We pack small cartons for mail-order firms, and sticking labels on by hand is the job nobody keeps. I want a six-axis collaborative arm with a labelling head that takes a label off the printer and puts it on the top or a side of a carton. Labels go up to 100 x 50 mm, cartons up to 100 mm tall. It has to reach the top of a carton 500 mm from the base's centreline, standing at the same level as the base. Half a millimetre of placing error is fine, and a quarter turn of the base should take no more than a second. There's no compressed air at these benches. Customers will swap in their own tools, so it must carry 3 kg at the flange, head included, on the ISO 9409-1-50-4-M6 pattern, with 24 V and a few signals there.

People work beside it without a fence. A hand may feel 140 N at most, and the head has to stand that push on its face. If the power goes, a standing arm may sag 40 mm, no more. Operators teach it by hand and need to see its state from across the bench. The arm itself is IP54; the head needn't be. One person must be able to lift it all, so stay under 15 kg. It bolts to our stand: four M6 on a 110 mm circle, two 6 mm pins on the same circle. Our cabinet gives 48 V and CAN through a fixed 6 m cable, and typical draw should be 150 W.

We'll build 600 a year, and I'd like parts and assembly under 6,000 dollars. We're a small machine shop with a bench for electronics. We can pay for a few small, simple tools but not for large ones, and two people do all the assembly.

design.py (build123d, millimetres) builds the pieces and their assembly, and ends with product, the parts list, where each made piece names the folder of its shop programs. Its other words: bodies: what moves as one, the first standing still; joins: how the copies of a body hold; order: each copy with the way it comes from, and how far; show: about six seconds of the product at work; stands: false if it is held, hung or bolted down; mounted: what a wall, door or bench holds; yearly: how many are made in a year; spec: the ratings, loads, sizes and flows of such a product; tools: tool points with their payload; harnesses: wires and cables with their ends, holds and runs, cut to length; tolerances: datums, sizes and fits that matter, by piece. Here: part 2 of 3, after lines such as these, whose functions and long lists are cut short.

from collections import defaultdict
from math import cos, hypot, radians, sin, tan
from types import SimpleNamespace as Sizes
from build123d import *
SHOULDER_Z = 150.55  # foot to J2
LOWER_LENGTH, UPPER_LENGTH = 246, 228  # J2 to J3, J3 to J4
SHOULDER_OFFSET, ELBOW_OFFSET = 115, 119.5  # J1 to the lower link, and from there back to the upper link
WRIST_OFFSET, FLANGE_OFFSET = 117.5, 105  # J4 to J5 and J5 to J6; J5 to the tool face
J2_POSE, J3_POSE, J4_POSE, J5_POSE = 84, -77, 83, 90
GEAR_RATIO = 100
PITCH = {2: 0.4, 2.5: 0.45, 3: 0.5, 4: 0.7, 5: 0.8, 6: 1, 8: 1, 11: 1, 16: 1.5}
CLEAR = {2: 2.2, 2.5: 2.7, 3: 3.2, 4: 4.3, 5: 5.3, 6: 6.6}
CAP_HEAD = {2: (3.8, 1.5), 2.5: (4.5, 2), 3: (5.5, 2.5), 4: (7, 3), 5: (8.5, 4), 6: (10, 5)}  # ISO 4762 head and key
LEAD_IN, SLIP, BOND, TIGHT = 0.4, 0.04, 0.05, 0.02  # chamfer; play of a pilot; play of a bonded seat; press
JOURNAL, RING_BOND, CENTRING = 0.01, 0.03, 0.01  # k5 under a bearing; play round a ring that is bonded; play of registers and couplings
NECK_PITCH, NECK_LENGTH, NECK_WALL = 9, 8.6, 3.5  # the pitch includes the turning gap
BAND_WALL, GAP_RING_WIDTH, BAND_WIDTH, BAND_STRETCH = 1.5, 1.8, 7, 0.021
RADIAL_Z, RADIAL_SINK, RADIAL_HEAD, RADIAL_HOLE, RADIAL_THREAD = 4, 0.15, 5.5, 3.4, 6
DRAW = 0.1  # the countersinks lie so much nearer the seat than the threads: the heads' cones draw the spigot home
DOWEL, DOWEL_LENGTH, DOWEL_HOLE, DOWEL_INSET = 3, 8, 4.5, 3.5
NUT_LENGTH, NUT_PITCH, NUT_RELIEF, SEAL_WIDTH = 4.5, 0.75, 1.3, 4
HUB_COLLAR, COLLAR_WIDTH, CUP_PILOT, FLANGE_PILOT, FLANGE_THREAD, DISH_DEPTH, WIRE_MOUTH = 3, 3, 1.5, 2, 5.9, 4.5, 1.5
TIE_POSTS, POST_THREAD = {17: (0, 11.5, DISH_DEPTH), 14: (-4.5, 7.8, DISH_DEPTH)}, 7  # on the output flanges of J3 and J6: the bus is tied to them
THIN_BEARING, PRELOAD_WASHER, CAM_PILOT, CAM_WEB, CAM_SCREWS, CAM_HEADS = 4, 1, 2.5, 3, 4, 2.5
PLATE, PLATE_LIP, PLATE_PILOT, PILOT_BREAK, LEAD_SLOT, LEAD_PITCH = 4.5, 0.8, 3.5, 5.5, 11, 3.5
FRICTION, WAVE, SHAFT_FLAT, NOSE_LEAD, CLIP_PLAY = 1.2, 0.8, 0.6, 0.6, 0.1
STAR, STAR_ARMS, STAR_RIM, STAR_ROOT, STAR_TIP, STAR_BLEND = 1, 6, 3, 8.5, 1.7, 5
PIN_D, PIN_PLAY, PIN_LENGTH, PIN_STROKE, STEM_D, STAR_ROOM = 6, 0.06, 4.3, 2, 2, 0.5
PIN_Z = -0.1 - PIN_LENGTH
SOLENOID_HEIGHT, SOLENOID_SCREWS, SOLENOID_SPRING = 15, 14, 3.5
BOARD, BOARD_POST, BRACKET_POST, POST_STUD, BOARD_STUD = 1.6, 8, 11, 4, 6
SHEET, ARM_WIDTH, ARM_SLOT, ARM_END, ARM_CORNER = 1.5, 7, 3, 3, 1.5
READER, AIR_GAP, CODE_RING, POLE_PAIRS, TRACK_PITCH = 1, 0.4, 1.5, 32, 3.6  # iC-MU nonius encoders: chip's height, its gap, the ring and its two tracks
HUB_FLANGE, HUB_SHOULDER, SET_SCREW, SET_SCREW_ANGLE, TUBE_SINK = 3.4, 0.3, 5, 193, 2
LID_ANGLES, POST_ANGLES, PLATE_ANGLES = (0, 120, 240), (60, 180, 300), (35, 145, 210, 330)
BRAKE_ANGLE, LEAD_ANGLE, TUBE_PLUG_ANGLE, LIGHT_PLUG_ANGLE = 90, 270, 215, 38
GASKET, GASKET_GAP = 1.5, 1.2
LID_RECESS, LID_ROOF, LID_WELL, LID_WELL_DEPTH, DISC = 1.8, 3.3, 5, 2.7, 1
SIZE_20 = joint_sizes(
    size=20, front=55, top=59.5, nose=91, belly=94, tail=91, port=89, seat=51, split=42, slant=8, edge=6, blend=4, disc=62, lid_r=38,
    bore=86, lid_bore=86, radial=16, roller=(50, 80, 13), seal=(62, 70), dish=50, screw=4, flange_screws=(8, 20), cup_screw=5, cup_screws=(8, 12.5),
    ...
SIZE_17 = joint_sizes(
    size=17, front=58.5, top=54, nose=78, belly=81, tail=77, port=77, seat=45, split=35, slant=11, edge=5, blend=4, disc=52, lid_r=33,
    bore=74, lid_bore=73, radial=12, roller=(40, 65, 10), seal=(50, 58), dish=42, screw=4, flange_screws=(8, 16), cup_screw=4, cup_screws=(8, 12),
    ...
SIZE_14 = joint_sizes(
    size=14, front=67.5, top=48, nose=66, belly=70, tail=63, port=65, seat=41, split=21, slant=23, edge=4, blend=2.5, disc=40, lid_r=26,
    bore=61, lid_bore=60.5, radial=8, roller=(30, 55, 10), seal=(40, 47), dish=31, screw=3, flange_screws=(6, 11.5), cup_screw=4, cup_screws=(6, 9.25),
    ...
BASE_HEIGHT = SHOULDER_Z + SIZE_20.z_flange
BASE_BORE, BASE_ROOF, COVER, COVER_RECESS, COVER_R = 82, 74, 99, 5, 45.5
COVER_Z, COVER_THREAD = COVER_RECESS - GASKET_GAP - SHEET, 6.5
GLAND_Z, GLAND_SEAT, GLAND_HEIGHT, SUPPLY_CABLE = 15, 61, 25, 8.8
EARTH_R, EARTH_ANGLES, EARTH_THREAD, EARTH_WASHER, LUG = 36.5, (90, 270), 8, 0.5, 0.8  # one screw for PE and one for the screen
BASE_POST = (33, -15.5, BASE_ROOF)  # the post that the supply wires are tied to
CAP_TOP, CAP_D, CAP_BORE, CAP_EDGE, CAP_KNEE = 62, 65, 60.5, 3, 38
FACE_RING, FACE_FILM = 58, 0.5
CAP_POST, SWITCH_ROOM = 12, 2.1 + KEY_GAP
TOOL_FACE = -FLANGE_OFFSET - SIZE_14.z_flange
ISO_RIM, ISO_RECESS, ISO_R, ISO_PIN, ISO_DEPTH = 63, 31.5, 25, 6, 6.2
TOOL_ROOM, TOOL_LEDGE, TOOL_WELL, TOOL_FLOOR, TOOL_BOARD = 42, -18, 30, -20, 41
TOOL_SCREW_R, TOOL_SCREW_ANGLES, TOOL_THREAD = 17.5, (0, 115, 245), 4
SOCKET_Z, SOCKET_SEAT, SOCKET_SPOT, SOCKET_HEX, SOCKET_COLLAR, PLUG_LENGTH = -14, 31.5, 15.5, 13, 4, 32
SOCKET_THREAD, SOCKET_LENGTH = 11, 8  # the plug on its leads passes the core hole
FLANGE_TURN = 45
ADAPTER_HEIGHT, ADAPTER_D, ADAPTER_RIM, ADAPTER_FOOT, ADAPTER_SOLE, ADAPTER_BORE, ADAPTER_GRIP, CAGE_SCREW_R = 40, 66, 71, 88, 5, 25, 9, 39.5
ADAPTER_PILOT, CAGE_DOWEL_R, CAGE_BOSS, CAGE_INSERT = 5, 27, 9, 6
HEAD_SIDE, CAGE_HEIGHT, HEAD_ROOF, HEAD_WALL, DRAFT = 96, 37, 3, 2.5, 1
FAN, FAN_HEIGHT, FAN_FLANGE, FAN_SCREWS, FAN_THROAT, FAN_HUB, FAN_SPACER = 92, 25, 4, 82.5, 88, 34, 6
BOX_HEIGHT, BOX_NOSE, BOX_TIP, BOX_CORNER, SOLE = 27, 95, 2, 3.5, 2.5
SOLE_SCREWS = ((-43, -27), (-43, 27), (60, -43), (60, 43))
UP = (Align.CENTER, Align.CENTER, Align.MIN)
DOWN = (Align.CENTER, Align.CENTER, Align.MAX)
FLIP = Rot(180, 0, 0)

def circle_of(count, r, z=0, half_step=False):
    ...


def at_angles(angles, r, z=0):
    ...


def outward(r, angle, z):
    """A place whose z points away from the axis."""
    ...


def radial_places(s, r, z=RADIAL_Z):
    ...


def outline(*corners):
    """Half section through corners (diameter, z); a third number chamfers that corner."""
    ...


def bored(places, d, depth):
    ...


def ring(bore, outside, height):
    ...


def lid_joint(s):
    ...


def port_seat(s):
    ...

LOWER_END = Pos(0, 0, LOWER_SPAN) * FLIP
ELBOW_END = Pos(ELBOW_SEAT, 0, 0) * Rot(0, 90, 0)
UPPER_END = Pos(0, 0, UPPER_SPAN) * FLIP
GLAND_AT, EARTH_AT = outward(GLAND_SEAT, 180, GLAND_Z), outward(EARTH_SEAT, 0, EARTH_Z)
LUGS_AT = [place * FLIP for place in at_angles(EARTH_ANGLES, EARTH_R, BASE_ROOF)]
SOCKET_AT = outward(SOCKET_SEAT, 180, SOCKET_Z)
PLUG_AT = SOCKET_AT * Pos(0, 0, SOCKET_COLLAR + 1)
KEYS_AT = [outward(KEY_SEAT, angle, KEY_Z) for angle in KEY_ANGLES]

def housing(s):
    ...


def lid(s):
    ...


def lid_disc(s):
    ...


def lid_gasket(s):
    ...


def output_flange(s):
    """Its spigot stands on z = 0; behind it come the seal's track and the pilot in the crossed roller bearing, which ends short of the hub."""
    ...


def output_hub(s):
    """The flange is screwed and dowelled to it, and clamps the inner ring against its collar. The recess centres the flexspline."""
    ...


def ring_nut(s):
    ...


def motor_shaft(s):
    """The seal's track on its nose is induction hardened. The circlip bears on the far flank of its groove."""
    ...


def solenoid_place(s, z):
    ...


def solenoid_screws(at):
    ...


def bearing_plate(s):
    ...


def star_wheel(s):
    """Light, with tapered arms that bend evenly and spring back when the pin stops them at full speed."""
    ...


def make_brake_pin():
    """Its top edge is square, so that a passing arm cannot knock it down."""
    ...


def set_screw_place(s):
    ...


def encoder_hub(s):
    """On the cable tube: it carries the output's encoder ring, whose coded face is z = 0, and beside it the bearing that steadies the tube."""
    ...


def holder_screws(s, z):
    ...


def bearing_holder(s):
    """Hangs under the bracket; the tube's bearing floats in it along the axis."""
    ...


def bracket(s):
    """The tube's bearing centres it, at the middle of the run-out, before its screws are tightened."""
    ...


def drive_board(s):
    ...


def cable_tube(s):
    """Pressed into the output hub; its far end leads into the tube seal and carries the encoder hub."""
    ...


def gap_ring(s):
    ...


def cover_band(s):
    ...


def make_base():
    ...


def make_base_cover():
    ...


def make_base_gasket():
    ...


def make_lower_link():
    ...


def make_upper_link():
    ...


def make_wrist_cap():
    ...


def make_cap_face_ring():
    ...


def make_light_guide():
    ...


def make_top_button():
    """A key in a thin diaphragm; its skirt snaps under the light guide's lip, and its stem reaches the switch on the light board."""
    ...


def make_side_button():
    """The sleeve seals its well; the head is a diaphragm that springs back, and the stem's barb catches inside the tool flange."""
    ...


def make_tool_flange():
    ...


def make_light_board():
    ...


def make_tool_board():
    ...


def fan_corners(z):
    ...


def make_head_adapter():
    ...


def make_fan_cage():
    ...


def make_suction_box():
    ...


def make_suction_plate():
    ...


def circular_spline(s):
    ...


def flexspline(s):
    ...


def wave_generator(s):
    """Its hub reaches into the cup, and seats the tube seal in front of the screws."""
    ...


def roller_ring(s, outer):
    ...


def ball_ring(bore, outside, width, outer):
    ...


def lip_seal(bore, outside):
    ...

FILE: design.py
def stator(s):
    with BuildPart() as part:
        with BuildSketch():
            Circle(s.gear / 2)
            Circle(s.stator_bore / 2, mode=Mode.SUBTRACT)
            with PolarLocations(s.stator_bore / 2, 18):
                Rectangle(2.4, 1.2, mode=Mode.SUBTRACT)
        extrude(amount=s.stack)
        chamfer(part.edges().filter_by(GeomType.CIRCLE).group_by(SortBy.RADIUS)[-1], 0.3)
    return part.part


def windings(s, leads):
    """The end turns of one side; at the rear a potted lug brings the three leads out."""
    inner, outer = s.stator_bore + 2.6, s.gear - 4
    with BuildPart() as part:
        revolve(outline((inner, 0), (outer, 0), (outer, s.coils, 1.2), (inner, s.coils, 1.2)), Axis.Z)
        if leads:
            z_ledge = s.z_ledge - s.z_stack - s.stack
            with BuildSketch(Plane.XZ.rotated((0, 0, LEAD_ANGLE))):
                Polygon((outer / 2 - 2, 1), (outer / 2 - 0.5, 1), (outer / 2 - 0.5, z_ledge + 0.5), (s.lead_r + 1.3, z_ledge + 0.5),
                        (s.lead_r + 1.3, z_ledge + 3.5), (outer / 2 - 2, z_ledge + 3.5), align=None)
            extrude(amount=LEAD_SLOT / 2 - 1, both=True)
    return part.part


def rotor(s):
    outer = s.stator_bore / 2 - 0.6
    with BuildPart() as part:
        with BuildSketch():
            Circle(outer)
            Circle(s.rotor_bore / 2, mode=Mode.SUBTRACT)
            with PolarLocations(outer, 20):
                Rectangle(4, 0.5, mode=Mode.SUBTRACT)
        extrude(amount=s.stack + 2)
    return part.part


def keyed_bore(s, height):
    """Slides over the motor shaft's two flats."""
    with BuildSketch() as bore:
        Circle((s.ball[0] + SLIP) / 2)
        Rectangle(2 * s.ball[0], s.flats + SLIP, mode=Mode.INTERSECT)
    extrude(bore.sketch, height, mode=Mode.SUBTRACT)


def friction_washer(s):
    with BuildPart() as part:
        Cylinder((s.ball[0] + 5.5) / 2, FRICTION, align=UP)
        keyed_bore(s, FRICTION)
    return part.part


def preload_washer(s):
    return ring(s.thin[1] - 3.5, s.thin[1] - 0.3, PRELOAD_WASHER)  # its room as fitted


def wave_spring(s):
    return ring(s.ball[0] + 0.4, s.ball[0] + 5.5, WAVE)  # its room as fitted


def brake_shim(s):
    return ring(s.ball[0] + 0.1, s.shim_d, s.shim)  # a pack of DIN 988 rings, drawn as one


def encoder_ring(s):
    return ring(s.ball[0] + RING_BOND, s.code, CODE_RING)


def circlip(s):
    with BuildPart() as part:
        with BuildSketch():
            Circle(s.clip[0] / 2 + 2.4)
            Circle(s.clip[0] / 2, mode=Mode.SUBTRACT)
            Rectangle(s.clip[0], 2, align=(Align.MIN, Align.CENTER), mode=Mode.SUBTRACT)
        extrude(amount=s.clip[1])
    return part.part


def make_brake_solenoid():
    roof = PIN_STROKE - 0.1
    with BuildPart() as part:
        with BuildSketch(Plane.XY.offset(roof)):
            RectangleRounded(8, 18, 2)
        extrude(amount=SOLENOID_HEIGHT - roof)
        with Locations(*solenoid_screws(Pos())):
            Cylinder(1.9, roof, align=UP)
        top = Pos(0, 0, SOLENOID_HEIGHT)
        bored(solenoid_screws(top), CLEAR[2], SOLENOID_HEIGHT)
        with Locations(*solenoid_screws(top)):
            Box(8, 4.4, 2.5, align=DOWN, mode=Mode.SUBTRACT)
        bored([top], STEM_D + 0.1, SOLENOID_HEIGHT)
        bored([top], 4.1, 9)
    return part.part


def make_brake_plunger():
    core, head = SOLENOID_HEIGHT - 9, SOLENOID_HEIGHT + SOLENOID_SPRING
    with BuildPart() as part:
        revolve(outline((0, PIN_Z), (STEM_D, PIN_Z, 0.3), (STEM_D, core), (4, core), (4, head), (6, head), (6, head + 1, 0.3), (0, head + 1)), Axis.Z)
    return part.part


def make_brake_spring():
    return ring(4.6, 5.4, SOLENOID_SPRING)  # the room of the coil spring


def grommet(bore, hole):
    lip = hole + 2.5
    with BuildPart() as part:  # slit at one side to go round the wires
        revolve(outline((bore, -1.2), (lip, -1.2, 0.6), (lip, 0), (hole, 0), (hole, SHEET), (lip, SHEET), (lip, SHEET + 1.2, 0.6), (bore, SHEET + 1.2)), Axis.Z)
    return part.part


def make_cable_gland():
    with BuildPart() as part:
        revolve(outline((0, -8), (16, -8), (16, 0), (15.2, 0), (15.2, 5.5), (21.2, 5.5), (21.2, 19), (20.1, 20.1), (15.2, GLAND_HEIGHT), (0, GLAND_HEIGHT)), Axis.Z)
        with BuildSketch():
            RegularPolygon(9.5, 6, major_radius=False)
        extrude(amount=3.5)
        Hole(SUPPLY_CABLE / 2)
    return part.part


def make_tool_socket():
    with BuildPart() as part:
        with BuildSketch():
            RegularPolygon(SOCKET_HEX / 2, 6, major_radius=False)
        extrude(amount=SOCKET_COLLAR)
        Cylinder(SOCKET_THREAD / 2, SOCKET_LENGTH, align=DOWN)
        Cylinder(4, SOCKET_COLLAR + 6, align=UP)
    return part.part


def make_tool_plug():
    with BuildPart() as part:
        revolve(outline((0, 5), (8, 5), (8, 0), (10, 0, 0.4), (10, 9), (8.5, 9), (8.5, 10), (9.5, 10), (9.5, 22), (6, PLUG_LENGTH), (0, PLUG_LENGTH)), Axis.Z)
    return part.part


def make_fan_frame():
    with BuildPart() as part:
        with BuildSketch(Plane.XY, Plane.XY.offset(FAN_FLANGE - FAN_HEIGHT)):
            RectangleRounded(FAN, FAN, 5)
        extrude(amount=-FAN_FLANGE)
        Cylinder(FAN_THROAT / 2 + 1.5, FAN_HEIGHT, align=DOWN)
        bored([Pos()], FAN_THROAT, FAN_HEIGHT)
        bored(fan_corners(0), 4.4, FAN_HEIGHT)
        with PolarLocations(0, 2, 45, 180):
            Box(FAN, 4, 3, align=DOWN)
        Cylinder(FAN_HUB / 2, 3, align=DOWN)
        Cylinder(5, 18, align=DOWN)
    return part.part


def make_fan_impeller():
    with BuildPart() as part:
        revolve(outline((0, -18.1), (10.1, -18.1), (10.1, -3.5), (FAN_HUB, -3.5), (FAN_HUB, -23, 1.5), (0, -23)), Axis.Z)
        with Locations((0, 0, -13.5)):
            with PolarLocations(28, 7):
                Box(27, 20, 1.2, rotation=(45, 0, 0))
    return part.part


# ---- Fasteners
def key_socket(key, z, depth):
    with BuildSketch(Plane.XY.offset(z)) as socket:
        RegularPolygon(key / 2, 6, major_radius=False)
    extrude(socket.sketch, -depth, mode=Mode.SUBTRACT)


def cap_screw(d, length):
    head, key = CAP_HEAD[d]
    with BuildPart() as part:
        revolve(outline((0, -length), (d, -length), (d, 0), (head, 0), (head, d), (0, d)), Axis.Z)
        key_socket(key, d, 0.55 * d)
    return part.part


def button_screw(d, length):
    with BuildPart() as part:
        revolve(outline((0, -length), (d, -length), (d, 0), (1.9 * d, 0), (1.9 * d, 0.15 * d), (d, 0.55 * d), (0, 0.55 * d)), Axis.Z)
        key_socket((d + 1) / 2, 0.55 * d, 0.35 * d)
    return part.part


def make_countersunk_screw():
    with BuildPart() as part:
        revolve(outline((0, -8), (3, -8), (3, (3 - RADIAL_HEAD) / 2), (RADIAL_HEAD, 0), (0, 0)), Axis.Z)
        key_socket(2, 0, 1)
    return part.part


def make_set_screw():
    with BuildPart() as part:
        revolve(outline((0, -SET_SCREW), (2, -SET_SCREW, 0.25), (2, 0), (0, 0)), Axis.Z)
        key_socket(0.9, 0, 1.2)
    return part.part


def stud(length):
    """A standoff that clamps a board has the longer stud."""
    return BOARD_STUD if length in (BRACKET_POST, CAP_POST) else POST_STUD


def standoff(length):
    with BuildPart() as part:
        with BuildSketch():
            RegularPolygon(2.5, 6, major_radius=False, rotation=30)
        extrude(amount=length)
        Cylinder(1.25, stud(length), align=DOWN)
        bored([Pos(0, 0, length)], 2.5, 7)
    return part.part


def insert(d, length):
    with BuildPart() as part:
        Cylinder((d + 1) / 2, length, align=DOWN)
        Hole(d / 2)
    return part.part


def dowel(d, length):
    with BuildPart() as part:
        revolve(outline((0, 0), (d, 0, 0.1 * d), (d, length, 0.1 * d), (0, length)), Axis.Z)
    return part.part


# ---- The sizes of each joint piece
def make_housing_20():
    return housing(SIZE_20)


def make_housing_17():
    return housing(SIZE_17)


def make_housing_14():
    return housing(SIZE_14)


def make_lid_20():
    return lid(SIZE_20)


def make_lid_17():
    return lid(SIZE_17)


def make_lid_14():
    return lid(SIZE_14)


def make_lid_disc_20():
    return lid_disc(SIZE_20)


def make_lid_disc_17():
    return lid_disc(SIZE_17)


def make_lid_disc_14():
    return lid_disc(SIZE_14)


def make_lid_gasket_20():
    return lid_gasket(SIZE_20)


def make_lid_gasket_17():
    return lid_gasket(SIZE_17)


def make_lid_gasket_14():
    return lid_gasket(SIZE_14)


def make_output_flange_20():
    return output_flange(SIZE_20)


def make_output_flange_17():
    return output_flange(SIZE_17)


def make_output_flange_14():
    return output_flange(SIZE_14)


def make_output_hub_20():
    return output_hub(SIZE_20)


def make_output_hub_17():
    return output_hub(SIZE_17)


def make_output_hub_14():
    return output_hub(SIZE_14)


def make_ring_nut_20():
    return ring_nut(SIZE_20)


def make_ring_nut_17():
    return ring_nut(SIZE_17)


def make_ring_nut_14():
    return ring_nut(SIZE_14)


def make_motor_shaft_20():
    return motor_shaft(SIZE_20)


def make_motor_shaft_17():
    return motor_shaft(SIZE_17)


def make_motor_shaft_14():
    return motor_shaft(SIZE_14)


def make_bearing_plate_20():
    return bearing_plate(SIZE_20)


def make_bearing_plate_17():
    return bearing_plate(SIZE_17)


def make_bearing_plate_14():
    return bearing_plate(SIZE_14)


def make_star_wheel_20():
    return star_wheel(SIZE_20)


def make_star_wheel_17():
    return star_wheel(SIZE_17)


def make_star_wheel_14():
    return star_wheel(SIZE_14)


def make_bracket_20():
    return bracket(SIZE_20)


def make_bracket_17():
    return bracket(SIZE_17)


def make_bracket_14():
    return bracket(SIZE_14)


def make_encoder_hub_16():
    return encoder_hub(SIZE_20)


def make_encoder_hub_11():
    return encoder_hub(SIZE_14)


def make_bearing_holder_16():
    return bearing_holder(SIZE_20)


def make_bearing_holder_11():
    return bearing_holder(SIZE_14)


def make_drive_board_20():
    return drive_board(SIZE_20)


def make_drive_board_17():
    return drive_board(SIZE_17)


def make_drive_board_14():
    return drive_board(SIZE_14)


def make_cable_tube_20():
    return cable_tube(SIZE_20)


def make_cable_tube_17():
    return cable_tube(SIZE_17)


def make_cable_tube_14():
    return cable_tube(SIZE_14)


def make_gap_ring_20():
    return gap_ring(SIZE_20)


def make_gap_ring_17():
    return gap_ring(SIZE_17)


def make_gap_ring_14():
    return gap_ring(SIZE_14)


def make_cover_band_20():
    return cover_band(SIZE_20)


def make_cover_band_17():
    return cover_band(SIZE_17)


def make_cover_band_14():
    return cover_band(SIZE_14)


# ---- Where the joints stand
ALONG_LOWER = Vector(cos(radians(J2_POSE)), 0, sin(radians(J2_POSE)))
ALONG_UPPER = Vector(cos(radians(J2_POSE + J3_POSE)), 0, sin(radians(J2_POSE + J3_POSE)))
J1 = Plane((0, 0, SHOULDER_Z), (0, -1, 0), (0, 0, 1)).location
J2 = Plane(J1.position + (0, -SHOULDER_OFFSET, 0), ALONG_LOWER, (0, -1, 0)).location
J3 = Plane(J2.position + ALONG_LOWER * LOWER_LENGTH, -ALONG_LOWER, (0, -1, 0)).location
UPPER_AT = Plane(J3.position + (0, ELBOW_OFFSET, 0), (0, -1, 0), ALONG_UPPER).location
J4 = Plane(UPPER_AT.position + ALONG_UPPER * UPPER_LENGTH, -ALONG_UPPER, (0, 1, 0)).location
J5 = Plane(J4.position + (0, -WRIST_OFFSET, 0), (0, 1, 0), (-1, 0, 0)).location
J6 = Plane(J5.position + (WRIST_OFFSET, 0, 0), (-1, 0, 0), (0, 0, 1)).location
LOWER_AT = J2 * port_seat(SIZE_20)
FLANGE_AT = Pos(J6.position + (0, 0, SIZE_14.z_flange)) * Rot(0, 0, FLANGE_TURN)
TOOL_AT = FLANGE_AT * Pos(0, 0, TOOL_FACE)
CAGE_AT = Pos(TOOL_AT.position) * Pos(0, 0, -ADAPTER_HEIGHT)
FAN_AT = CAGE_AT * Pos(0, 0, -CAGE_HEIGHT)
BOX_AT = FAN_AT * Pos(0, 0, -FAN_HEIGHT)

# at: the housing; out: the seat that its output flange stands on; body, driven: the links that carry these two
JOINTS = [
    Sizes(name="J1", s=SIZE_20, at=J1, out=Pos(0, 0, BASE_HEIGHT), body="shoulder", driven="base"),
    Sizes(name="J2", s=SIZE_20, at=J2, out=J1 * port_seat(SIZE_20), body="lower arm", driven="shoulder"),
    Sizes(name="J3", s=SIZE_17, at=J3, out=UPPER_AT * ELBOW_END, body="lower arm", driven="upper arm"),
    Sizes(name="J4", s=SIZE_14, at=J4, out=J5 * port_seat(SIZE_14), body="upper arm", driven="wrist 1"),
    Sizes(name="J5", s=SIZE_14, at=J5, out=J6 * port_seat(SIZE_14), body="wrist 1", driven="wrist 2"),
    Sizes(name="J6", s=SIZE_14, at=J6, out=FLANGE_AT, body="wrist 2", driven="flange"),
]

PLACES, BODIES, JOINS = defaultdict(list), defaultdict(list), []


def point(at, *xyz):
    return [round(v, 3) for v in (at * Pos(*xyz)).position]


def way(at, *xyz):
    return [round(v, 6) for v in (at * Pos(*xyz)).position - at.position]


def put(piece, body, *places):
    """Notes copies of a piece and gives their names."""
    names = [f"{piece}-{len(PLACES[piece]) + k + 1}" for k in range(len(places))]
    PLACES[piece] += places
    BODIES[body] += names
    return names


def step(names, at=None, side=1, travel=40):
    """A step of the order: the copies come along the z of that place, from its + or - side."""
    return {"put": names, "from": way(at, 0, 0, side), "travel": travel} if at else {"put": names}


def group(name, steps, at, side=1, travel=120):
    return [{"group": name, "steps": steps}, step(["@" + name], at, side, travel)]


def joined(names, other, how):
    JOINS.extend([name, other[0], how] for name in names)
    return names


def screws(d, length, body, places, travel=30):
    return step(put(f"Screw M{d}x{length}", body, *places), places[0], travel=travel)


def couple(s, seat, body, holder, slip_ring):
    """Radial screws, crosswise to 1.2 N m, while the gap ring waits at the neck's end. It is pushed home, and the band is stretched over the heads."""
    places = [seat * place for place in radial_places(s, s.neck / 2 - RADIAL_SINK + DRAW)]
    aside = {"aside": {slip_ring[0]: way(seat, 0, 0, NECK_PITCH - GAP_RING_WIDTH - 0.2)}}
    # A closed ring: it waits stretched on the limb and is rolled into its seat
    band = joined(put(f"Cover band {s.size}", body, seat * Pos(0, 0, GAP_RING_WIDTH)), holder, "press")
    return [*[step(put("Countersunk screw", body, place), place, travel=12) | aside for place in places], {"put": band, "in_place": "opened"}]


def spigot_dowel(s, seat, body, holder):
    return step(joined(put("Dowel 3x8", body, seat * Pos(s.dowel_r, 0, -DOWEL_LENGTH / 2)), holder, "press"), seat, -1, 12)


def wave_spring_name(s):
    return "Elbow wave spring" if s is SIZE_17 else f"Wave spring {s.ball[0]}"


def motor_steps(j):
    """Housing, motor, brake wheel and motor encoder."""
    s, n, at, spins, d = j.s, j.s.size, j.at, f"{j.name} rotor", j.s.ball[0]
    z = lambda height: at * Pos(0, 0, height)
    j.housing = put(f"Housing {n}", j.body, at)
    j.stator = joined(put(f"Stator {n}", j.body, z(s.z_stack)), j.housing, "glue")
    j.leads = put(f"Rear windings {n}", j.body, z(s.z_stack + s.stack))
    shaft = put(f"Motor shaft {n}", spins, at)
    j.rotor = joined(put(f"Rotor {n}", spins, z(s.z_rotor)), shaft, "glue")
    bearing = lambda kind, height: joined(put(f"{kind} inner ring", spins, z(height)), shaft, "press") + put(f"{kind} outer ring", j.body, z(height))
    rear, plate = bearing(f"Rear bearing {d}", s.z_ball), put(f"Bearing plate {n}", j.body, z(s.z_ledge))
    j.washers = put(f"Friction washer {d}", spins, z(s.z_brake), z(s.z_wave - FRICTION))
    j.star = put(f"Star wheel {n}", f"{j.name} star wheel", z(s.z_brake + FRICTION) * Rot(0, 0, BRAKE_ANGLE + 180 / STAR_ARMS))  # the pin meets a gap
    return [
        step(j.housing),
        step(j.stator + j.leads + put(f"Front windings {n}", j.body, z(s.z_stack) * FLIP), at, travel=80),
        step(joined(put(f"Shaft seal {s.thin[0]}", j.body, z(s.z_wall + SEAL_WIDTH) * FLIP), j.housing, "press"), at, -1, 70),  # lip toward the grease
        step(put(f"Preload washer {s.thin[1]}", j.body, z(s.z_lip)), at, travel=80),
        *group(spins, [step(shaft), step(j.rotor, at), step(rear, at), step(bearing(f"Front bearing {s.thin[0]}", s.z_thin), at, -1)], at),
        step(joined(plate, rear[1:], "glue"), at, travel=60),
        screws(2.5, 10, j.body, [at * place for place in at_angles(PLATE_ANGLES, s.plate_r, s.z_plate)], 50),
        step(j.washers[:1], at), step(j.star, at), step(j.washers[1:], at),
        step(put(wave_spring_name(s), spins, z(s.z_wave)), at),
        # The shims are chosen, in steps of 0.05, until the star slips within 10% of its torque.
        step(put(f"Brake shim {d}", spins, z(s.z_wave + WAVE)), at),
        step(joined(put(f"Circlip {d}", spins, z(s.z_clip)), shaft, "snap"), at),
        step(joined(put(f"Encoder ring {d}", spins, z(s.z_motor_code) * FLIP), shaft, "glue"), at)]


def gear_steps(j):
    """Strain wave gear, output bearing, seal and flange, all from the front."""
    s, n, at, spins = j.s, j.s.size, j.at, f"{j.name} rotor"
    out = j.out * Pos(0, 0, -s.z_flange)
    z, z_out = (lambda height: at * Pos(0, 0, height)), (lambda height: out * Pos(0, 0, height))
    j.cam = put(f"Wave generator {n}", spins, z(s.z_spline))
    j.cup = put(f"Flexspline {n}", j.driven, z_out(s.z_cup))
    hub = put(f"Output hub {n}", j.driven, z_out(s.z_hub))
    j.tube = joined(put(f"Cable tube {n}", j.driven, z_out(s.z_tube)), hub, "press")
    rollers = put(f"Crossed roller inner ring {n}", j.driven, z_out(s.z_roller)) + put(f"Crossed roller outer ring {n}", j.body, z(s.z_roller))
    nut = put(f"Ring nut {n}", j.body, z(-s.front))
    flange = put(f"Output flange {n}", j.driven, j.out)
    dowels = put("Dowel {}x{}".format(*s.hub_dowel), j.driven, *[out * place for place in circle_of(*s.hub_dowels, s.z_hub - s.hub_dowel[1] / 2)])
    return [
        step(j.cam, at, -1, 70),
        screws(2, 6, spins, [at * place * FLIP for place in circle_of(CAM_SCREWS, s.cam_r, s.z_cam, True)], 70),
        step(joined(put(f"Tube seal {s.tube}", spins, z(s.z_cam - CAM_HEADS) * FLIP), j.cam, "press"), at, -1, 70),  # lip toward the grease
        # The pressed tube is clocked, and its end set true to the hub within 0.02: its bearing, rated 1 kN, then sees 70 N at most.
        # The two splines are meshed on the bench, then eased over the wave generator while it is turned. The mesh is tried before the bearing covers it.
        *group(f"{j.name} output", [
            step(hub), step(j.tube, at), step(j.cup, at, travel=100),
            screws(s.cup_screw, 2 * s.cup_screw + 2, j.driven, [out * place for place in circle_of(*s.cup_screws, s.z_cup + s.boss[1])], 100),
            step(put(f"Circular spline {n}", j.body, z(s.z_spline)), at, travel=100)], at, -1),
        screws(3, 14, j.body, [at * place * FLIP for place in circle_of(*s.spline_screws, s.z_spline, True)], 70),
        step(rollers, at, -1, 30),
        step(nut, at, -1, 15),
        step(joined(put(f"Output seal {n}", j.body, z(-s.front)), nut, "press"), at, -1, 15),
        step(dowels, at, -1, 15),
        *group(f"{j.name} flange", [step(flange), spigot_dowel(s, j.out, j.driven, flange)], at, -1, 30),
        screws(s.screw, 16, j.driven, [j.out * place * FLIP for place in circle_of(*s.flange_screws, DISH_DEPTH, True)])]


def electric_steps(j):
    """Brake solenoid, drive board, output encoder and the pillars for the lid."""
    s, n, at, slides = j.s, j.s.size, j.at, f"{j.name} brake pin"
    posts = lambda height: [at * place for place in at_angles(POST_ANGLES, s.post_r, height)]
    j.brake_at, bracket_at = at * solenoid_place(s, s.z_plate), at * Pos(0, 0, s.z_bracket)
    j.solenoid = put("Brake solenoid", j.body, j.brake_at)
    j.plunger = put("Brake plunger", slides, j.brake_at)
    j.spring = put("Brake spring", j.body, j.brake_at * Pos(0, 0, SOLENOID_HEIGHT))
    j.pin = put("Brake pin", slides, j.brake_at * Pos(0, 0, PIN_Z))
    j.board = put(f"Drive board {n}", j.body, at * Pos(0, 0, s.z_board))
    j.pillars = put(f"Standoff {s.pillar}", j.body, *[at * place for place in at_angles(LID_ANGLES, s.lid_r, s.z_plate)])
    holder = put(f"Bracket {n}", j.body, bracket_at)
    hub_at, d = at * Pos(0, 0, s.z_output_code), s.steady[0]
    hub, steady_at = put(f"Encoder hub {s.tube}", j.driven, hub_at), hub_at * Pos(0, 0, CODE_RING + HUB_FLANGE + HUB_SHOULDER)
    steady = joined(put(f"Tube bearing {d} inner ring", j.driven, steady_at), hub, "press") + put(f"Tube bearing {d} outer ring", j.body, steady_at)
    set_screw_at = hub_at * set_screw_place(s)
    j.grommet = joined(put(f"Grommet {s.grommet[0]}", j.body, bracket_at), holder, "snap")
    j.port_ring = put(f"Gap ring {n}", j.body, at * port_seat(s))
    j.bracket_screws = put("Screw M2.5x6", j.body, *posts(s.z_bracket + SHEET))
    return [
        *group(f"{j.name} brake", [step(j.solenoid + j.plunger + j.spring), step(j.pin, at, -1, 10)], at, travel=60),
        screws(2, 16, j.body, solenoid_screws(j.brake_at * Pos(0, 0, SOLENOID_HEIGHT - 2.5)), 40),
        step(put(f"Standoff {BOARD_POST}", j.body, *posts(s.z_plate)), at),
        step(j.board, at),
        step(put(f"Standoff {BRACKET_POST}", j.body, *posts(s.z_parts)), at),
        step(j.pillars, at, travel=50),
        *group(f"{j.name} encoder", [step(hub), step(steady, at, travel=10), step(joined(put(f"Encoder ring {d}", j.driven, hub_at), hub, "glue"), at, -1, 10)], at, travel=40),
        step(put("Set screw", j.driven, set_screw_at), set_screw_at, travel=6),  # tightened with a foil as thick as the air gap between ring and chip
        *group(f"{j.name} bracket", [
            step(holder), step(put(f"Bearing holder {s.tube}", j.body, bracket_at), at, -1, 10),
            screws(2, 5, j.body, [bracket_at * place for place in holder_screws(s, SHEET)], 10)], at, travel=40),
        step(j.bracket_screws, at, travel=30),
        step(j.grommet, at, travel=10),
        step(j.port_ring, at * port_seat(s), travel=15)]


def joint_steps(j, comes_along, side=1, on_flange=()):
    return group(j.name, [*motor_steps(j), *gear_steps(j), *on_flange, *electric_steps(j)], comes_along, side, 30)


def gasket_step(j, cover):
    """The gasket is self-adhesive on one side, and stays on its lid."""
    return step(joined(put(f"Lid gasket {j.s.size}", j.body, j.at * lid_joint(j.s).offset(GASKET_GAP / 2 - GASKET).location), cover, "glue"), j.at, -1, 60)


def lid_steps(j):
    s, at = j.s, j.at
    cover = put(f"Lid {s.size}", j.body, at)
    return [*group(f"{j.name} lid", [step(cover), gasket_step(j, cover)], at, travel=50),
            step(put("Lid screw", j.body, *[at * place for place in at_angles(LID_ANGLES, s.lid_r, s.top - LID_WELL_DEPTH)]), at, travel=15),
            step(joined(put(f"Lid disc {s.size}", j.body, at * Pos(0, 0, s.top - LID_RECESS)), cover, "glue"), at, travel=10)]

def cap_steps(j):
    s, at, top = j.s, j.at, j.at * Pos(0, 0, CAP_TOP)
    posts = lambda height: [at * place for place in at_angles(LID_ANGLES, s.lid_r, height)]
    cap = put("Wrist cap", j.body, at)
    guide = joined(put("Light guide", j.body, top), cap, "glue")
    return [step(put("Light board", j.body, at * Pos(0, 0, s.z_land)), at),
            step(put(f"Standoff {CAP_POST}", j.body, *posts(s.z_land + BOARD)), at),
            *group("cap", [step(cap), step(guide, at), step(joined(put("Top button", j.body, top), guide, "snap"), at), gasket_step(j, cap)], at, travel=60),
            step(put("Lid screw", j.body, *posts(CAP_TOP - FACE_FILM - LID_WELL_DEPTH)), at, travel=15),
            # the ring is self-adhesive and peels off the screws
            step(joined(put("Cap face ring", j.body, top * Pos(0, 0, -FACE_FILM)), cap, "glue"), at, travel=10)]


def head_steps():
    """The adapter goes on the tool flange. The head is built aside, and goes onto the adapter's dowels as a whole."""
    adapter, cage, box = put("Head adapter", "flange", TOOL_AT), put("Fan cage", "flange", CAGE_AT), put("Suction box", "flange", BOX_AT)
    sole = lambda z: [BOX_AT * Pos(x, y, z) * FLIP for x, y in SOLE_SCREWS]
    dowels = put("Dowel 3x8", "flange", *[TOOL_AT * place for place in circle_of(2, CAGE_DOWEL_R, -ADAPTER_HEIGHT - DOWEL_LENGTH / 2)])
    # The knurled inserts are pressed in hot, and are drawn at the size of their holes
    inserts = put("Insert M4", "flange", *[CAGE_AT * place * FLIP for place in fan_corners(-CAGE_HEIGHT) + circle_of(4, CAGE_SCREW_R, -HEAD_ROOF - CAGE_INSERT)])
    return [
        *group("adapter", [step(adapter), step(joined(put("Dowel 6x12", "flange", TOOL_AT * Pos(ISO_R, 0, -7)), adapter, "press"), TOOL_AT),
                           step(joined(dowels, adapter, "press"), TOOL_AT, -1)], TOOL_AT, -1, 20),
        screws(6, 16, "flange", [TOOL_AT * place * FLIP for place in circle_of(4, ISO_R, -ADAPTER_GRIP, True)], 60),
        *group("head", [
            step(cage), step(joined(inserts, cage, "press"), FAN_AT, -1),
            step(put("Fan frame", "flange", FAN_AT) + put("Fan impeller", "impeller", FAN_AT), FAN_AT, -1),
            *[step(put("Fan spacer", "flange", FAN_AT * place * FLIP), outward(0, 0 if place.position.X > 0 else 180, 0), travel=15)
              for place in fan_corners(-FAN_FLANGE)],
            *group("box", [step(box), step(joined(put("Insert M3", "flange", *sole(-BOX_HEIGHT)), box, "press"), BOX_AT, -1)], BOX_AT, -1, 20),
            screws(4, 35, "flange", [BOX_AT * place * FLIP for place in fan_corners(-HEAD_ROOF)], 70),
            step(put("Suction plate", "flange", BOX_AT * Pos(0, 0, -BOX_HEIGHT - SOLE)), BOX_AT, -1),
            step(put("Countersunk screw", "flange", *sole(RADIAL_SINK - BOX_HEIGHT - SOLE)), BOX_AT, -1)], CAGE_AT, -1, 20),
        *[{"put": put("Screw M4x16", "flange", CAGE_AT * Pos(0, 0, ADAPTER_SOLE) * place), "path": [[0, 0, 18], point(place, 0, 0, 0)]}
          for place in circle_of(4, CAGE_SCREW_R)],
        step(put("Tool plug", "flange", FLANGE_AT * PLUG_AT), FLANGE_AT * PLUG_AT, travel=15)]


def arm_steps():
    """The joints are built and run in aside; the arm then grows from the base."""
    j1, j2, j3, j4, j5, j6 = JOINTS
    base, lower, upper = put("Base", "base", Pos()), put("Lower link", "lower arm", LOWER_AT), put("Upper link", "upper arm", UPPER_AT)
    flange, lower_end, upper_end = put("Tool flange", "flange", FLANGE_AT), LOWER_AT * LOWER_END, UPPER_AT * UPPER_END
    j1.post = put(f"Standoff {j1.s.pillar}", "base", Pos(BASE_POST) * FLIP)
    j3.post_length, j6.post_length = j3.s.pillar, CAP_POST
    for j in (j3, j6):
        j.post = put(f"Standoff {j.post_length}", j.driven, j.out * Pos(TIE_POSTS[j.s.size]) * FLIP)
    for j in (j1, j3, j6):
        j.own_ring = put(f"Gap ring {j.s.size}", j.driven, j.out)
    own_ring = lambda j: step(j.own_ring, j.out, travel=15)
    return [
        step(base), own_ring(j1), step(put("Cable gland", "base", GLAND_AT), GLAND_AT), step(put("Earth screw", "base", EARTH_AT), EARTH_AT),
        step(put("Earth washer", "base", *LUGS_AT), J1, -1, 90),
        screws(4, 8, "base", [place * Pos(0, 0, EARTH_WASHER + LUG) for place in LUGS_AT], 90), step(j1.post, J1, -1, 90),
        *joint_steps(j1, J1), *couple(SIZE_20, j1.out, "base", base, j1.own_ring),
        *joint_steps(j2, J2), *couple(SIZE_20, j2.out, "shoulder", j1.housing, j1.port_ring),
        *group("lower link", [step(lower), spigot_dowel(SIZE_20, LOWER_AT, "lower arm", lower), spigot_dowel(SIZE_17, lower_end, "lower arm", lower)], LOWER_AT, travel=30),
        *couple(SIZE_20, LOWER_AT, "lower arm", j2.housing, j2.port_ring),
        *joint_steps(j3, LOWER_AT, on_flange=[step(j3.post, J3, -1)]), *couple(SIZE_17, lower_end, "lower arm", j3.housing, j3.port_ring),
        *group("upper link", [step(upper), own_ring(j3), spigot_dowel(SIZE_14, upper_end, "upper arm", upper)], J3, -1, 30),
        *couple(SIZE_17, j3.out, "upper arm", upper, j3.own_ring),
        *joint_steps(j4, UPPER_AT), *couple(SIZE_14, upper_end, "upper arm", j4.housing, j4.port_ring),
        *joint_steps(j5, J4, -1), *couple(SIZE_14, j4.out, "wrist 1", j5.housing, j5.port_ring),
        *joint_steps(j6, J5, -1, on_flange=[step(j6.post, J6, -1)]), *couple(SIZE_14, j5.out, "wrist 2", j6.housing, j6.port_ring),
        *group("tool flange", [
            step(flange), own_ring(j6), step(put("Tool board", "flange", FLANGE_AT * Pos(0, 0, TOOL_LEDGE)), FLANGE_AT),
            screws(2, 5, "flange", [FLANGE_AT * place for place in at_angles(TOOL_SCREW_ANGLES, TOOL_SCREW_R, TOOL_LEDGE + BOARD)], 40),
            *[step(joined(put("Side button", "flange", FLANGE_AT * key), flange, "snap"), FLANGE_AT * key, travel=15) for key in KEYS_AT],
            step(put("Tool socket", "flange", FLANGE_AT * SOCKET_AT), FLANGE_AT * SOCKET_AT, travel=20)], J6, -1, 30),
        *couple(SIZE_14, FLANGE_AT, "flange", flange, j6.own_ring),
        step(put("Base gasket", "base", Pos(0, 0, COVER_RECESS - (GASKET + GASKET_GAP) / 2)), J1, -1, 15),
        step(put("Base cover", "base", Pos(0, 0, COVER_Z)), J1, -1, 15),
        step(put("Cover screw", "base", *[place * FLIP for place in circle_of(4, COVER_R, COVER_Z, True)]), J1, -1, 15),
        *[one for j in JOINTS[:5] for one in lid_steps(j)], *cap_steps(j6), *head_steps()]


ORDER = arm_steps()


def copies(piece, shape):
    return [place * shape for place in PLACES[piece]]


if __name__ == "__main__":
    assembly = Compound(children=[
        *copies("Base", make_base()),  # Base
        *copies("Base cover", make_base_cover()),  # Base cover
        *copies("Base gasket", make_base_gasket()),  # Base gasket
        *copies("Bearing holder 11", make_bearing_holder_11()),  # Bearing holder 11
        *copies("Bearing holder 16", make_bearing_holder_16()),  # Bearing holder 16
        *copies("Bearing plate 14", make_bearing_plate_14()),  # Bearing plate 14
        *copies("Bearing plate 17", make_bearing_plate_17()),  # Bearing plate 17
        *copies("Bearing plate 20", make_bearing_plate_20()),  # Bearing plate 20
        *copies("Bracket 14", make_bracket_14()),  # Bracket 14
        *copies("Bracket 17", make_bracket_17()),  # Bracket 17
        *copies("Bracket 20", make_bracket_20()),  # Bracket 20
        *copies("Brake pin", make_brake_pin()),  # Brake pin
        *copies("Cable tube 14", make_cable_tube_14()),  # Cable tube 14
        *copies("Cable tube 17", make_cable_tube_17()),  # Cable tube 17
        *copies("Cable tube 20", make_cable_tube_20()),  # Cable tube 20
        *copies("Cap face ring", make_cap_face_ring()),  # Cap face ring
        *copies("Cover band 14", make_cover_band_14()),  # Cover band 14
        *copies("Cover band 17", make_cover_band_17()),  # Cover band 17
        *copies("Cover band 20", make_cover_band_20()),  # Cover band 20
        *copies("Drive board 14", make_drive_board_14()),  # Drive board 14
        *copies("Drive board 17", make_drive_board_17()),  # Drive board 17
        *copies("Drive board 20", make_drive_board_20()),  # Drive board 20
        *copies("Encoder hub 11", make_encoder_hub_11()),  # Encoder hub 11
        *copies("Encoder hub 16", make_encoder_hub_16()),  # Encoder hub 16
        *copies("Fan cage", make_fan_cage()),  # Fan cage
        *copies("Gap ring 14", make_gap_ring_14()),  # Gap ring 14
        *copies("Gap ring 17", make_gap_ring_17()),  # Gap ring 17
        *copies("Gap ring 20", make_gap_ring_20()),  # Gap ring 20
        *copies("Head adapter", make_head_adapter()),  # Head adapter
        *copies("Housing 14", make_housing_14()),  # Housing 14
        *copies("Housing 17", make_housing_17()),  # Housing 17
        *copies("Housing 20", make_housing_20()),  # Housing 20
        *copies("Lid 14", make_lid_14()),  # Lid 14
        *copies("Lid 17", make_lid_17()),  # Lid 17
        *copies("Lid 20", make_lid_20()),  # Lid 20
        *copies("Lid disc 14", make_lid_disc_14()),  # Lid disc 14
        *copies("Lid disc 17", make_lid_disc_17()),  # Lid disc 17
        *copies("Lid disc 20", make_lid_disc_20()),  # Lid disc 20
        *copies("Lid gasket 14", make_lid_gasket_14()),  # Lid gasket 14
        *copies("Lid gasket 17", make_lid_gasket_17()),  # Lid gasket 17
        *copies("Lid gasket 20", make_lid_gasket_20()),  # Lid gasket 20
        *copies("Light board", make_light_board()),  # Light board
        *copies("Light guide", make_light_guide()),  # Light guide
        *copies("Lower link", make_lower_link()),  # Lower link
        *copies("Motor shaft 14", make_motor_shaft_14()),  # Motor shaft 14
        *copies("Motor shaft 17", make_motor_shaft_17()),  # Motor shaft 17
        *copies("Motor shaft 20", make_motor_shaft_20()),  # Motor shaft 20
        *copies("Output flange 14", make_output_flange_14()),  # Output flange 14
        *copies("Output flange 17", make_output_flange_17()),  # Output flange 17
        *copies("Output flange 20", make_output_flange_20()),  # Output flange 20
        *copies("Output hub 14", make_output_hub_14()),  # Output hub 14
        *copies("Output hub 17", make_output_hub_17()),  # Output hub 17
        *copies("Output hub 20", make_output_hub_20()),  # Output hub 20
        *copies("Ring nut 14", make_ring_nut_14()),  # Ring nut 14
        *copies("Ring nut 17", make_ring_nut_17()),  # Ring nut 17
        *copies("Ring nut 20", make_ring_nut_20()),  # Ring nut 20
        *copies("Side button", make_side_button()),  # Side button
        *copies("Star wheel 14", make_star_wheel_14()),  # Star wheel 14
        *copies("Star wheel 17", make_star_wheel_17()),  # Star wheel 17
        *copies("Star wheel 20", make_star_wheel_20()),  # Star wheel 20
        *copies("Suction box", make_suction_box()),  # Suction box
        *copies("Suction plate", make_suction_plate()),  # Suction plate
        *copies("Tool board", make_tool_board()),  # Tool board
        *copies("Tool flange", make_tool_flange()),  # Tool flange
        *copies("Top button", make_top_button()),  # Top button
        *copies("Upper link", make_upper_link()),  # Upper link
        *copies("Wrist cap", make_wrist_cap()),  # Wrist cap
        *copies("Brake plunger", make_brake_plunger()),  # Brake plunger
        *copies("Brake shim 15", brake_shim(SIZE_14)),  # Brake shim 15
        *copies("Brake shim 20", brake_shim(SIZE_20)),  # Brake shim 20
        *copies("Brake solenoid", make_brake_solenoid()),  # Brake solenoid
        *copies("Brake spring", make_brake_spring()),  # Brake spring
        *copies("Cable gland", make_cable_gland()),  # Cable gland
        *copies("Circlip 15", circlip(SIZE_14)),  # Circlip 15
        *copies("Circlip 20", circlip(SIZE_20)),  # Circlip 20
        *copies("Circular spline 14", circular_spline(SIZE_14)),  # Circular spline 14
        *copies("Circular spline 17", circular_spline(SIZE_17)),  # Circular spline 17
        *copies("Circular spline 20", circular_spline(SIZE_20)),  # Circular spline 20
        *copies("Countersunk screw", make_countersunk_screw()),  # Countersunk screw
        *copies("Cover screw", button_screw(3, 8)),  # Cover screw
        *copies("Crossed roller inner ring 14", roller_ring(SIZE_14, outer=False)),  # Crossed roller inner ring 14
        *copies("Crossed roller inner ring 17", roller_ring(SIZE_17, outer=False)),  # Crossed roller inner ring 17
        *copies("Crossed roller inner ring 20", roller_ring(SIZE_20, outer=False)),  # Crossed roller inner ring 20
        *copies("Crossed roller outer ring 14", roller_ring(SIZE_14, outer=True)),  # Crossed roller outer ring 14
        *copies("Crossed roller outer ring 17", roller_ring(SIZE_17, outer=True)),  # Crossed roller outer ring 17
        *copies("Crossed roller outer ring 20", roller_ring(SIZE_20, outer=True)),  # Crossed roller outer ring 20
        *copies("Dowel 2x6", dowel(2, 6)),  # Dowel 2x6
        *copies("Dowel 3x8", dowel(3, 8)),  # Dowel 3x8
        *copies("Dowel 6x12", dowel(6, 12)),  # Dowel 6x12
        *copies("Earth screw", button_screw(4, 8)),  # Earth screw
        *copies("Earth washer", ring(CLEAR[4], 8, EARTH_WASHER)),  # Earth washer
        *copies("Elbow wave spring", wave_spring(SIZE_17)),  # Elbow wave spring
        *copies("Encoder ring 15", encoder_ring(SIZE_14)),  # Encoder ring 15
        *copies("Encoder ring 20", encoder_ring(SIZE_20)),  # Encoder ring 20
        *copies("Fan frame", make_fan_frame()),  # Fan frame
        *copies("Fan impeller", make_fan_impeller()),  # Fan impeller
        *copies("Fan spacer", ring(CLEAR[4], FAN_SPACER, FAN_HEIGHT - 2 * FAN_FLANGE)),  # Fan spacer
        *copies("Flexspline 14", flexspline(SIZE_14)),  # Flexspline 14
        *copies("Flexspline 17", flexspline(SIZE_17)),  # Flexspline 17
        *copies("Flexspline 20", flexspline(SIZE_20)),  # Flexspline 20
        *copies("Friction washer 15", friction_washer(SIZE_14)),  # Friction washer 15
        *copies("Friction washer 20", friction_washer(SIZE_20)),  # Friction washer 20
        *copies("Front bearing 20 inner ring", ball_ring(*SIZE_14.thin, THIN_BEARING, outer=False)),  # Front bearing 20 inner ring
        *copies("Front bearing 20 outer ring", ball_ring(*SIZE_14.thin, THIN_BEARING, outer=True)),  # Front bearing 20 outer ring
        *copies("Front bearing 25 inner ring", ball_ring(*SIZE_20.thin, THIN_BEARING, outer=False)),  # Front bearing 25 inner ring
        *copies("Front bearing 25 outer ring", ball_ring(*SIZE_20.thin, THIN_BEARING, outer=True)),  # Front bearing 25 outer ring
        *copies("Front windings 14", windings(SIZE_14, leads=False)),  # Front windings 14
        *copies("Front windings 17", windings(SIZE_17, leads=False)),  # Front windings 17
        *copies("Front windings 20", windings(SIZE_20, leads=False)),  # Front windings 20
        *copies("Grommet 2.5", grommet(*SIZE_14.grommet)),  # Grommet 2.5
        *copies("Grommet 3.5", grommet(*SIZE_20.grommet)),  # Grommet 3.5
        *copies("Insert M3", insert(3, 4)),  # Insert M3
        *copies("Insert M4", insert(4, 6)),  # Insert M4
        *copies("Lid screw", cap_screw(2.5, 8)),  # Lid screw
        *copies("Output seal 14", lip_seal(*SIZE_14.seal)),  # Output seal 14
        *copies("Output seal 17", lip_seal(*SIZE_17.seal)),  # Output seal 17
        *copies("Output seal 20", lip_seal(*SIZE_20.seal)),  # Output seal 20
        *copies("Preload washer 27", preload_washer(SIZE_14)),  # Preload washer 27
        *copies("Preload washer 32", preload_washer(SIZE_20)),  # Preload washer 32
        *copies("Rear bearing 15 inner ring", ball_ring(*SIZE_14.ball, outer=False)),  # Rear bearing 15 inner ring
        *copies("Rear bearing 15 outer ring", ball_ring(*SIZE_14.ball, outer=True)),  # Rear bearing 15 outer ring
        *copies("Rear bearing 20 inner ring", ball_ring(*SIZE_20.ball, outer=False)),  # Rear bearing 20 inner ring
        *copies("Rear bearing 20 outer ring", ball_ring(*SIZE_20.ball, outer=True)),  # Rear bearing 20 outer ring
        *copies("Rear windings 14", windings(SIZE_14, leads=True)),  # Rear windings 14
        *copies("Rear windings 17", windings(SIZE_17, leads=True)),  # Rear windings 17
        *copies("Rear windings 20", windings(SIZE_20, leads=True)),  # Rear windings 20
        *copies("Rotor 14", rotor(SIZE_14)),  # Rotor 14
        *copies("Rotor 17", rotor(SIZE_17)),  # Rotor 17
        *copies("Rotor 20", rotor(SIZE_20)),  # Rotor 20
        *copies("Screw M2.5x10", cap_screw(2.5, 10)),  # Screw M2.5x10
        *copies("Screw M2.5x6", cap_screw(2.5, 6)),  # Screw M2.5x6
        *copies("Screw M2x16", cap_screw(2, 16)),  # Screw M2x16
        *copies("Screw M2x5", cap_screw(2, 5)),  # Screw M2x5
        *copies("Screw M2x6", cap_screw(2, 6)),  # Screw M2x6
        *copies("Screw M3x14", cap_screw(3, 14)),  # Screw M3x14
        *copies("Screw M3x16", cap_screw(3, 16)),  # Screw M3x16
        *copies("Screw M4x10", cap_screw(4, 10)),  # Screw M4x10
        *copies("Screw M4x16", cap_screw(4, 16)),  # Screw M4x16
        *copies("Screw M4x35", cap_screw(4, 35)),  # Screw M4x35
        *copies("Screw M4x8", cap_screw(4, 8)),  # Screw M4x8
        *copies("Screw M5x12", cap_screw(5, 12)),  # Screw M5x12
        *copies("Screw M6x16", cap_screw(6, 16)),  # Screw M6x16
        *copies("Set screw", make_set_screw()),  # Set screw
        *copies("Shaft seal 20", lip_seal(*SIZE_14.thin)),  # Shaft seal 20
        *copies("Shaft seal 25", lip_seal(*SIZE_20.thin)),  # Shaft seal 25
        *copies("Standoff 11", standoff(11)),  # Standoff 11
        *copies("Standoff 12", standoff(12)),  # Standoff 12
        *copies("Standoff 29", standoff(29)),  # Standoff 29
        *copies("Standoff 31", standoff(31)),  # Standoff 31
        *copies("Standoff 8", standoff(8)),  # Standoff 8
        *copies("Stator 14", stator(SIZE_14)),  # Stator 14
        *copies("Stator 17", stator(SIZE_17)),  # Stator 17
        *copies("Stator 20", stator(SIZE_20)),  # Stator 20
        *copies("Tool plug", make_tool_plug()),  # Tool plug
        *copies("Tool socket", make_tool_socket()),  # Tool socket
        *copies("Tube bearing 15 inner ring", ball_ring(*SIZE_14.steady, THIN_BEARING, outer=False)),  # Tube bearing 15 inner ring
        *copies("Tube bearing 15 outer ring", ball_ring(*SIZE_14.steady, THIN_BEARING, outer=True)),  # Tube bearing 15 outer ring
        *copies("Tube bearing 20 inner ring", ball_ring(*SIZE_20.steady, THIN_BEARING, outer=False)),  # Tube bearing 20 inner ring
        *copies("Tube bearing 20 outer ring", ball_ring(*SIZE_20.steady, THIN_BEARING, outer=True)),  # Tube bearing 20 outer ring
        *copies("Tube seal 11", lip_seal(*SIZE_14.tube_seal)),  # Tube seal 11
        *copies("Tube seal 16", lip_seal(*SIZE_20.tube_seal)),  # Tube seal 16
        *copies("Wave generator 14", wave_generator(SIZE_14)),  # Wave generator 14
        *copies("Wave generator 17", wave_generator(SIZE_17)),  # Wave generator 17
        *copies("Wave generator 20", wave_generator(SIZE_20)),  # Wave generator 20
        *copies("Wave spring 15", wave_spring(SIZE_14)),  # Wave spring 15
        *copies("Wave spring 20", wave_spring(SIZE_20)),  # Wave spring 20
    ])


# ---- Parts list
RED, SILVER, BLACK = "#b01c38 paint", "#c9cacc paint", "#17181a plastic"


def made(name, material, finish, **more):
    return {name: {"folder": name.lower().replace(" ", "_"), "material": material, "finish": finish, **more}}


def bought(name, unit, material, finish, grams, **more):
    return {name: {"bought": unit, "material": material, "finish": finish, "grams": grams, **more}}


def thread(male, d, start, end, at=Pos(), pitch=None):
    return {"male": male, "d": d, "pitch": pitch or PITCH[d], "from": point(at, 0, 0, start), "to": point(at, 0, 0, end)}


# rated: N m of the high-torque gear at 2000 rpm, which the motor's steady N m reach at 70% efficiency. peak: N m at the drive's current limit, amps.
# The windings give 0.1, 0.1 and 0.08 N m an amp, so that their back EMF peaks at 36 V at full speed.
RATINGS = {20: Sizes(rated=52, peak=82, motor=0.75, amps=12, spring=175, gear=(130, 56, 75), rollers=(113, 157), coils=(89, 52, 66), steady=(2.2, 3.7)),
           17: Sizes(rated=31, peak=54, motor=0.5, amps=8, spring=95, gear=(75, 30, 44), rollers=(67, 93), coils=(68, 35, 49), steady=(2.2, 3.7)),
           14: Sizes(rated=10, peak=28, motor=0.42, amps=5, spring=60, gear=(45, 18, 30), rollers=(49, 71), coils=(69, 22, 44), steady=(1.3, 2.3))}


def joint_pieces(s):
    n, r, d = s.size, RATINGS[s.size], s.ball[0]
    gear = f"strain wave reducer, high-torque cup set {n} with hollow wave generator, {GEAR_RATIO} to 1, {r.rated} N m"
    motor = f"frameless torque motor {s.gear} x {s.stack}, bore {s.rotor_bore}, {r.motor} N m, 48 V, {r.amps} A peak"
    rollers = "crossed roller bearing {} x {} x {}".format(*s.roller)
    thin = "thin section bearing {} x {} x 4, radial".format(*s.thin)
    steady = "thin section bearing {} x {} x 4, radial".format(*s.steady)
    code = f"axial magnetic nonius ring {d} x {s.code} x {CODE_RING}, {POLE_PAIRS} and {POLE_PAIRS - 1} pole pairs, poles {s.pole} wide"
    ball = {"bought": f"BEARING {6804 if d == 20 else 6802}"}
    return {
        **made(f"Housing {n}", "aluminium A356", RED, inside="aluminium", threads=[thread(False, s.nut, -s.front, s.z_roller - NUT_RELIEF, pitch=NUT_PITCH)]),
        **made(f"Ring nut {n}", "aluminium 7075-T6", "aluminium", threads=[thread(True, s.nut, 0, NUT_LENGTH, pitch=NUT_PITCH)]),
        **made(f"Lid {n}", "aluminium 6061-T6", SILVER), **made(f"Lid disc {n}", "PC", "#d2d2d2 plastic"),
        **made(f"Lid gasket {n}", "silicone", "light grey rubber"), **made(f"Output flange {n}", "aluminium 7075-T6", "grey anodised"),
        **made(f"Output hub {n}", "alloy steel 42CrMo4", "steel"), **made(f"Motor shaft {n}", "steel C45", "steel"),
        **made(f"Bearing plate {n}", "aluminium 6061-T6", "aluminium"), **made(f"Star wheel {n}", "spring steel", "steel"),
        **made(f"Bracket {n}", "stainless steel 304", "stainless steel"), **made(f"Drive board {n}", "FR4", "green"),
        **made(f"Cable tube {n}", "stainless steel 304", "chrome"), **made(f"Gap ring {n}", "acetal (POM)", "#ececec plastic"),
        **made(f"Cover band {n}", "silicone", "#c4c5c7 plastic"),
        **made(f"Encoder hub {s.tube}", "free-cutting steel 11SMnPb30", "steel"), **made(f"Bearing holder {s.tube}", "aluminium 6061-T6", "aluminium"),
        **bought(f"Circular spline {n}", gear, "ductile iron", "grey steel", r.gear[0]),
        **bought(f"Flexspline {n}", gear, "alloy steel", "bright steel", r.gear[1]),
        **bought(f"Wave generator {n}", gear, "bearing steel", "bright steel", r.gear[2]),
        **bought(f"Crossed roller inner ring {n}", rollers, "bearing steel", "bright steel", r.rollers[0]),
        **bought(f"Crossed roller outer ring {n}", rollers, "bearing steel", "bright steel", r.rollers[1]),
        **bought(f"Stator {n}", motor, "laminated silicon steel", "steel", r.coils[0]),
        **bought(f"Front windings {n}", motor, "copper, potted", "copper", r.coils[1]),
        **bought(f"Rear windings {n}", motor, "copper, potted", "copper", r.coils[1]),
        **bought(f"Rotor {n}", motor, "steel ring with neodymium magnets", "nickel", r.coils[2]),
        **bought(f"Front bearing {s.thin[0]} inner ring", thin, "bearing steel", "bright steel", 2.5),
        **bought(f"Front bearing {s.thin[0]} outer ring", thin, "bearing steel", "bright steel", 4),
        f"Rear bearing {d} inner ring": ball, f"Rear bearing {d} outer ring": ball,
        **bought(f"Output seal {n}", "shaft seal {} x {} x 4, NBR".format(*s.seal), "rubber NBR", "black rubber", 4),
        **bought(f"Shaft seal {s.thin[0]}", "shaft seal {} x {} x 4, NBR".format(*s.thin), "rubber NBR", "black rubber", 1.5),
        **bought(f"Tube seal {s.tube}", "shaft seal {} x {} x 4, NBR".format(*s.tube_seal), "rubber NBR", "black rubber", 1.5),
        **bought(f"Preload washer {s.thin[1]}", f"wave spring washer for a {s.thin[1]} mm bore, free height 2, 30 N at {PRELOAD_WASHER}", "spring steel", "blackened steel", 0.3, flexible=True),
        **bought(f"Friction washer {d}", f"sintered dry friction washer {d} x {d + 5.5} x {FRICTION} with two flats", "bronze", "bronze", 1.8),
        **bought(wave_spring_name(s), f"nested wave spring washer {d} x {d + 5.5}, free height 1.7, {r.spring} N at {WAVE}", "spring steel", "blackened steel", 0.8, flexible=True),
        **bought(f"Brake shim {d}", f"shim washers DIN 988 {d} x {s.shim_d}, a pack of about {s.shim}", "steel", "bright steel", 1.2),
        **bought(f"Encoder ring {d}", code, "steel with a ferrite layer", "blackened steel", 5),
        **bought(f"Circlip {d}", f"shaft circlip DIN 471 {d} x {s.clip[1]}", "spring steel", "blackened steel", 1, flexible=True),
        **bought(f"Tube bearing {s.steady[0]} inner ring", steady, "bearing steel", "bright steel", r.steady[0]),
        **bought(f"Tube bearing {s.steady[0]} outer ring", steady, "bearing steel", "bright steel", r.steady[1])}


def fasteners():
    """The screws of gears and output flanges are class 12.9; those of the circular splines get 1.5 N m, for the sake of the cast threads.
    The flanges' M4 get 3 N m and their M3 1.5, so that friction on the inner ring alone passes the joint's peak torque.
    All threads but those of lids, head and earth get medium thread locker, which also seals those through the output hubs against the grease."""
    pieces = {name: {"bought": "ISO4762 " + name.split()[1]} for name in PLACES if name.startswith("Screw M")}
    pieces |= bought("Lid screw", "sealing socket screw M2.5x8 with a seal ring in its head", "steel", "blackened steel", 0.5, threads=[thread(True, 2.5, 0, -8)])
    for length in (BOARD_POST, BRACKET_POST, CAP_POST, SIZE_20.pillar, SIZE_14.pillar):
        pieces |= bought(f"Standoff {length}", f"male-female hexagon standoff M2.5 x {length} + {stud(length)}, 5 across flats, brass", "brass", "brass",
                         round(0.17 * length, 1), threads=[thread(True, 2.5, 0, -stud(length)), thread(False, 2.5, length, length - 7)])
    for bore, hole in sorted({j.s.grommet for j in JOINTS}):
        pieces |= bought(f"Grommet {bore}", f"slit rubber grommet for a {hole} mm hole, {hole} x {bore}, {SHEET} mm panel", "rubber", "black rubber", 0.6)
    pieces |= {name: {"bought": "ISO2338 " + name.split()[1]} for name in PLACES if name.startswith("Dowel")}
    return {**pieces, "Set screw": {"bought": f"ISO4026 M2x{SET_SCREW}"}, "Cover screw": {"bought": "ISO7380 M3x8"},
            "Earth screw": {"bought": "ISO7380 M4x8", "finish": "blackened steel"},
            **bought("Earth washer", "serrated contact washer DIN 6798 A 4.3 x 8 x 0.5", "spring steel", "zinc steel", 0.1),
            "Insert M3": {"bought": "INSERT M3x4"}, "Insert M4": {"bought": "INSERT M4x6"},
            **bought("Countersunk screw", "countersunk socket screw M3x8 with small head 5.5, class 10.9", "steel", "zinc steel", 0.5, threads=[thread(True, 3, -1.3, -8)])}


# Over-excited, the coil has 1100 ampere-turns and pulls in with about 3 N, or 2 N when hot; closed and hot, it holds 2.7 N on a quarter of that current.
BRAKE_OHMS = 72
SOLENOID = f"push solenoid actuator for a pin brake, {BRAKE_OHMS} ohm, 12 V 2 W steady, 48 V for 50 ms to pull in, stroke 2, with a return spring of 1 to 1.5 N"
FAN_UNIT = "axial fan 92 x 92 x 25, 24 V 4 W"
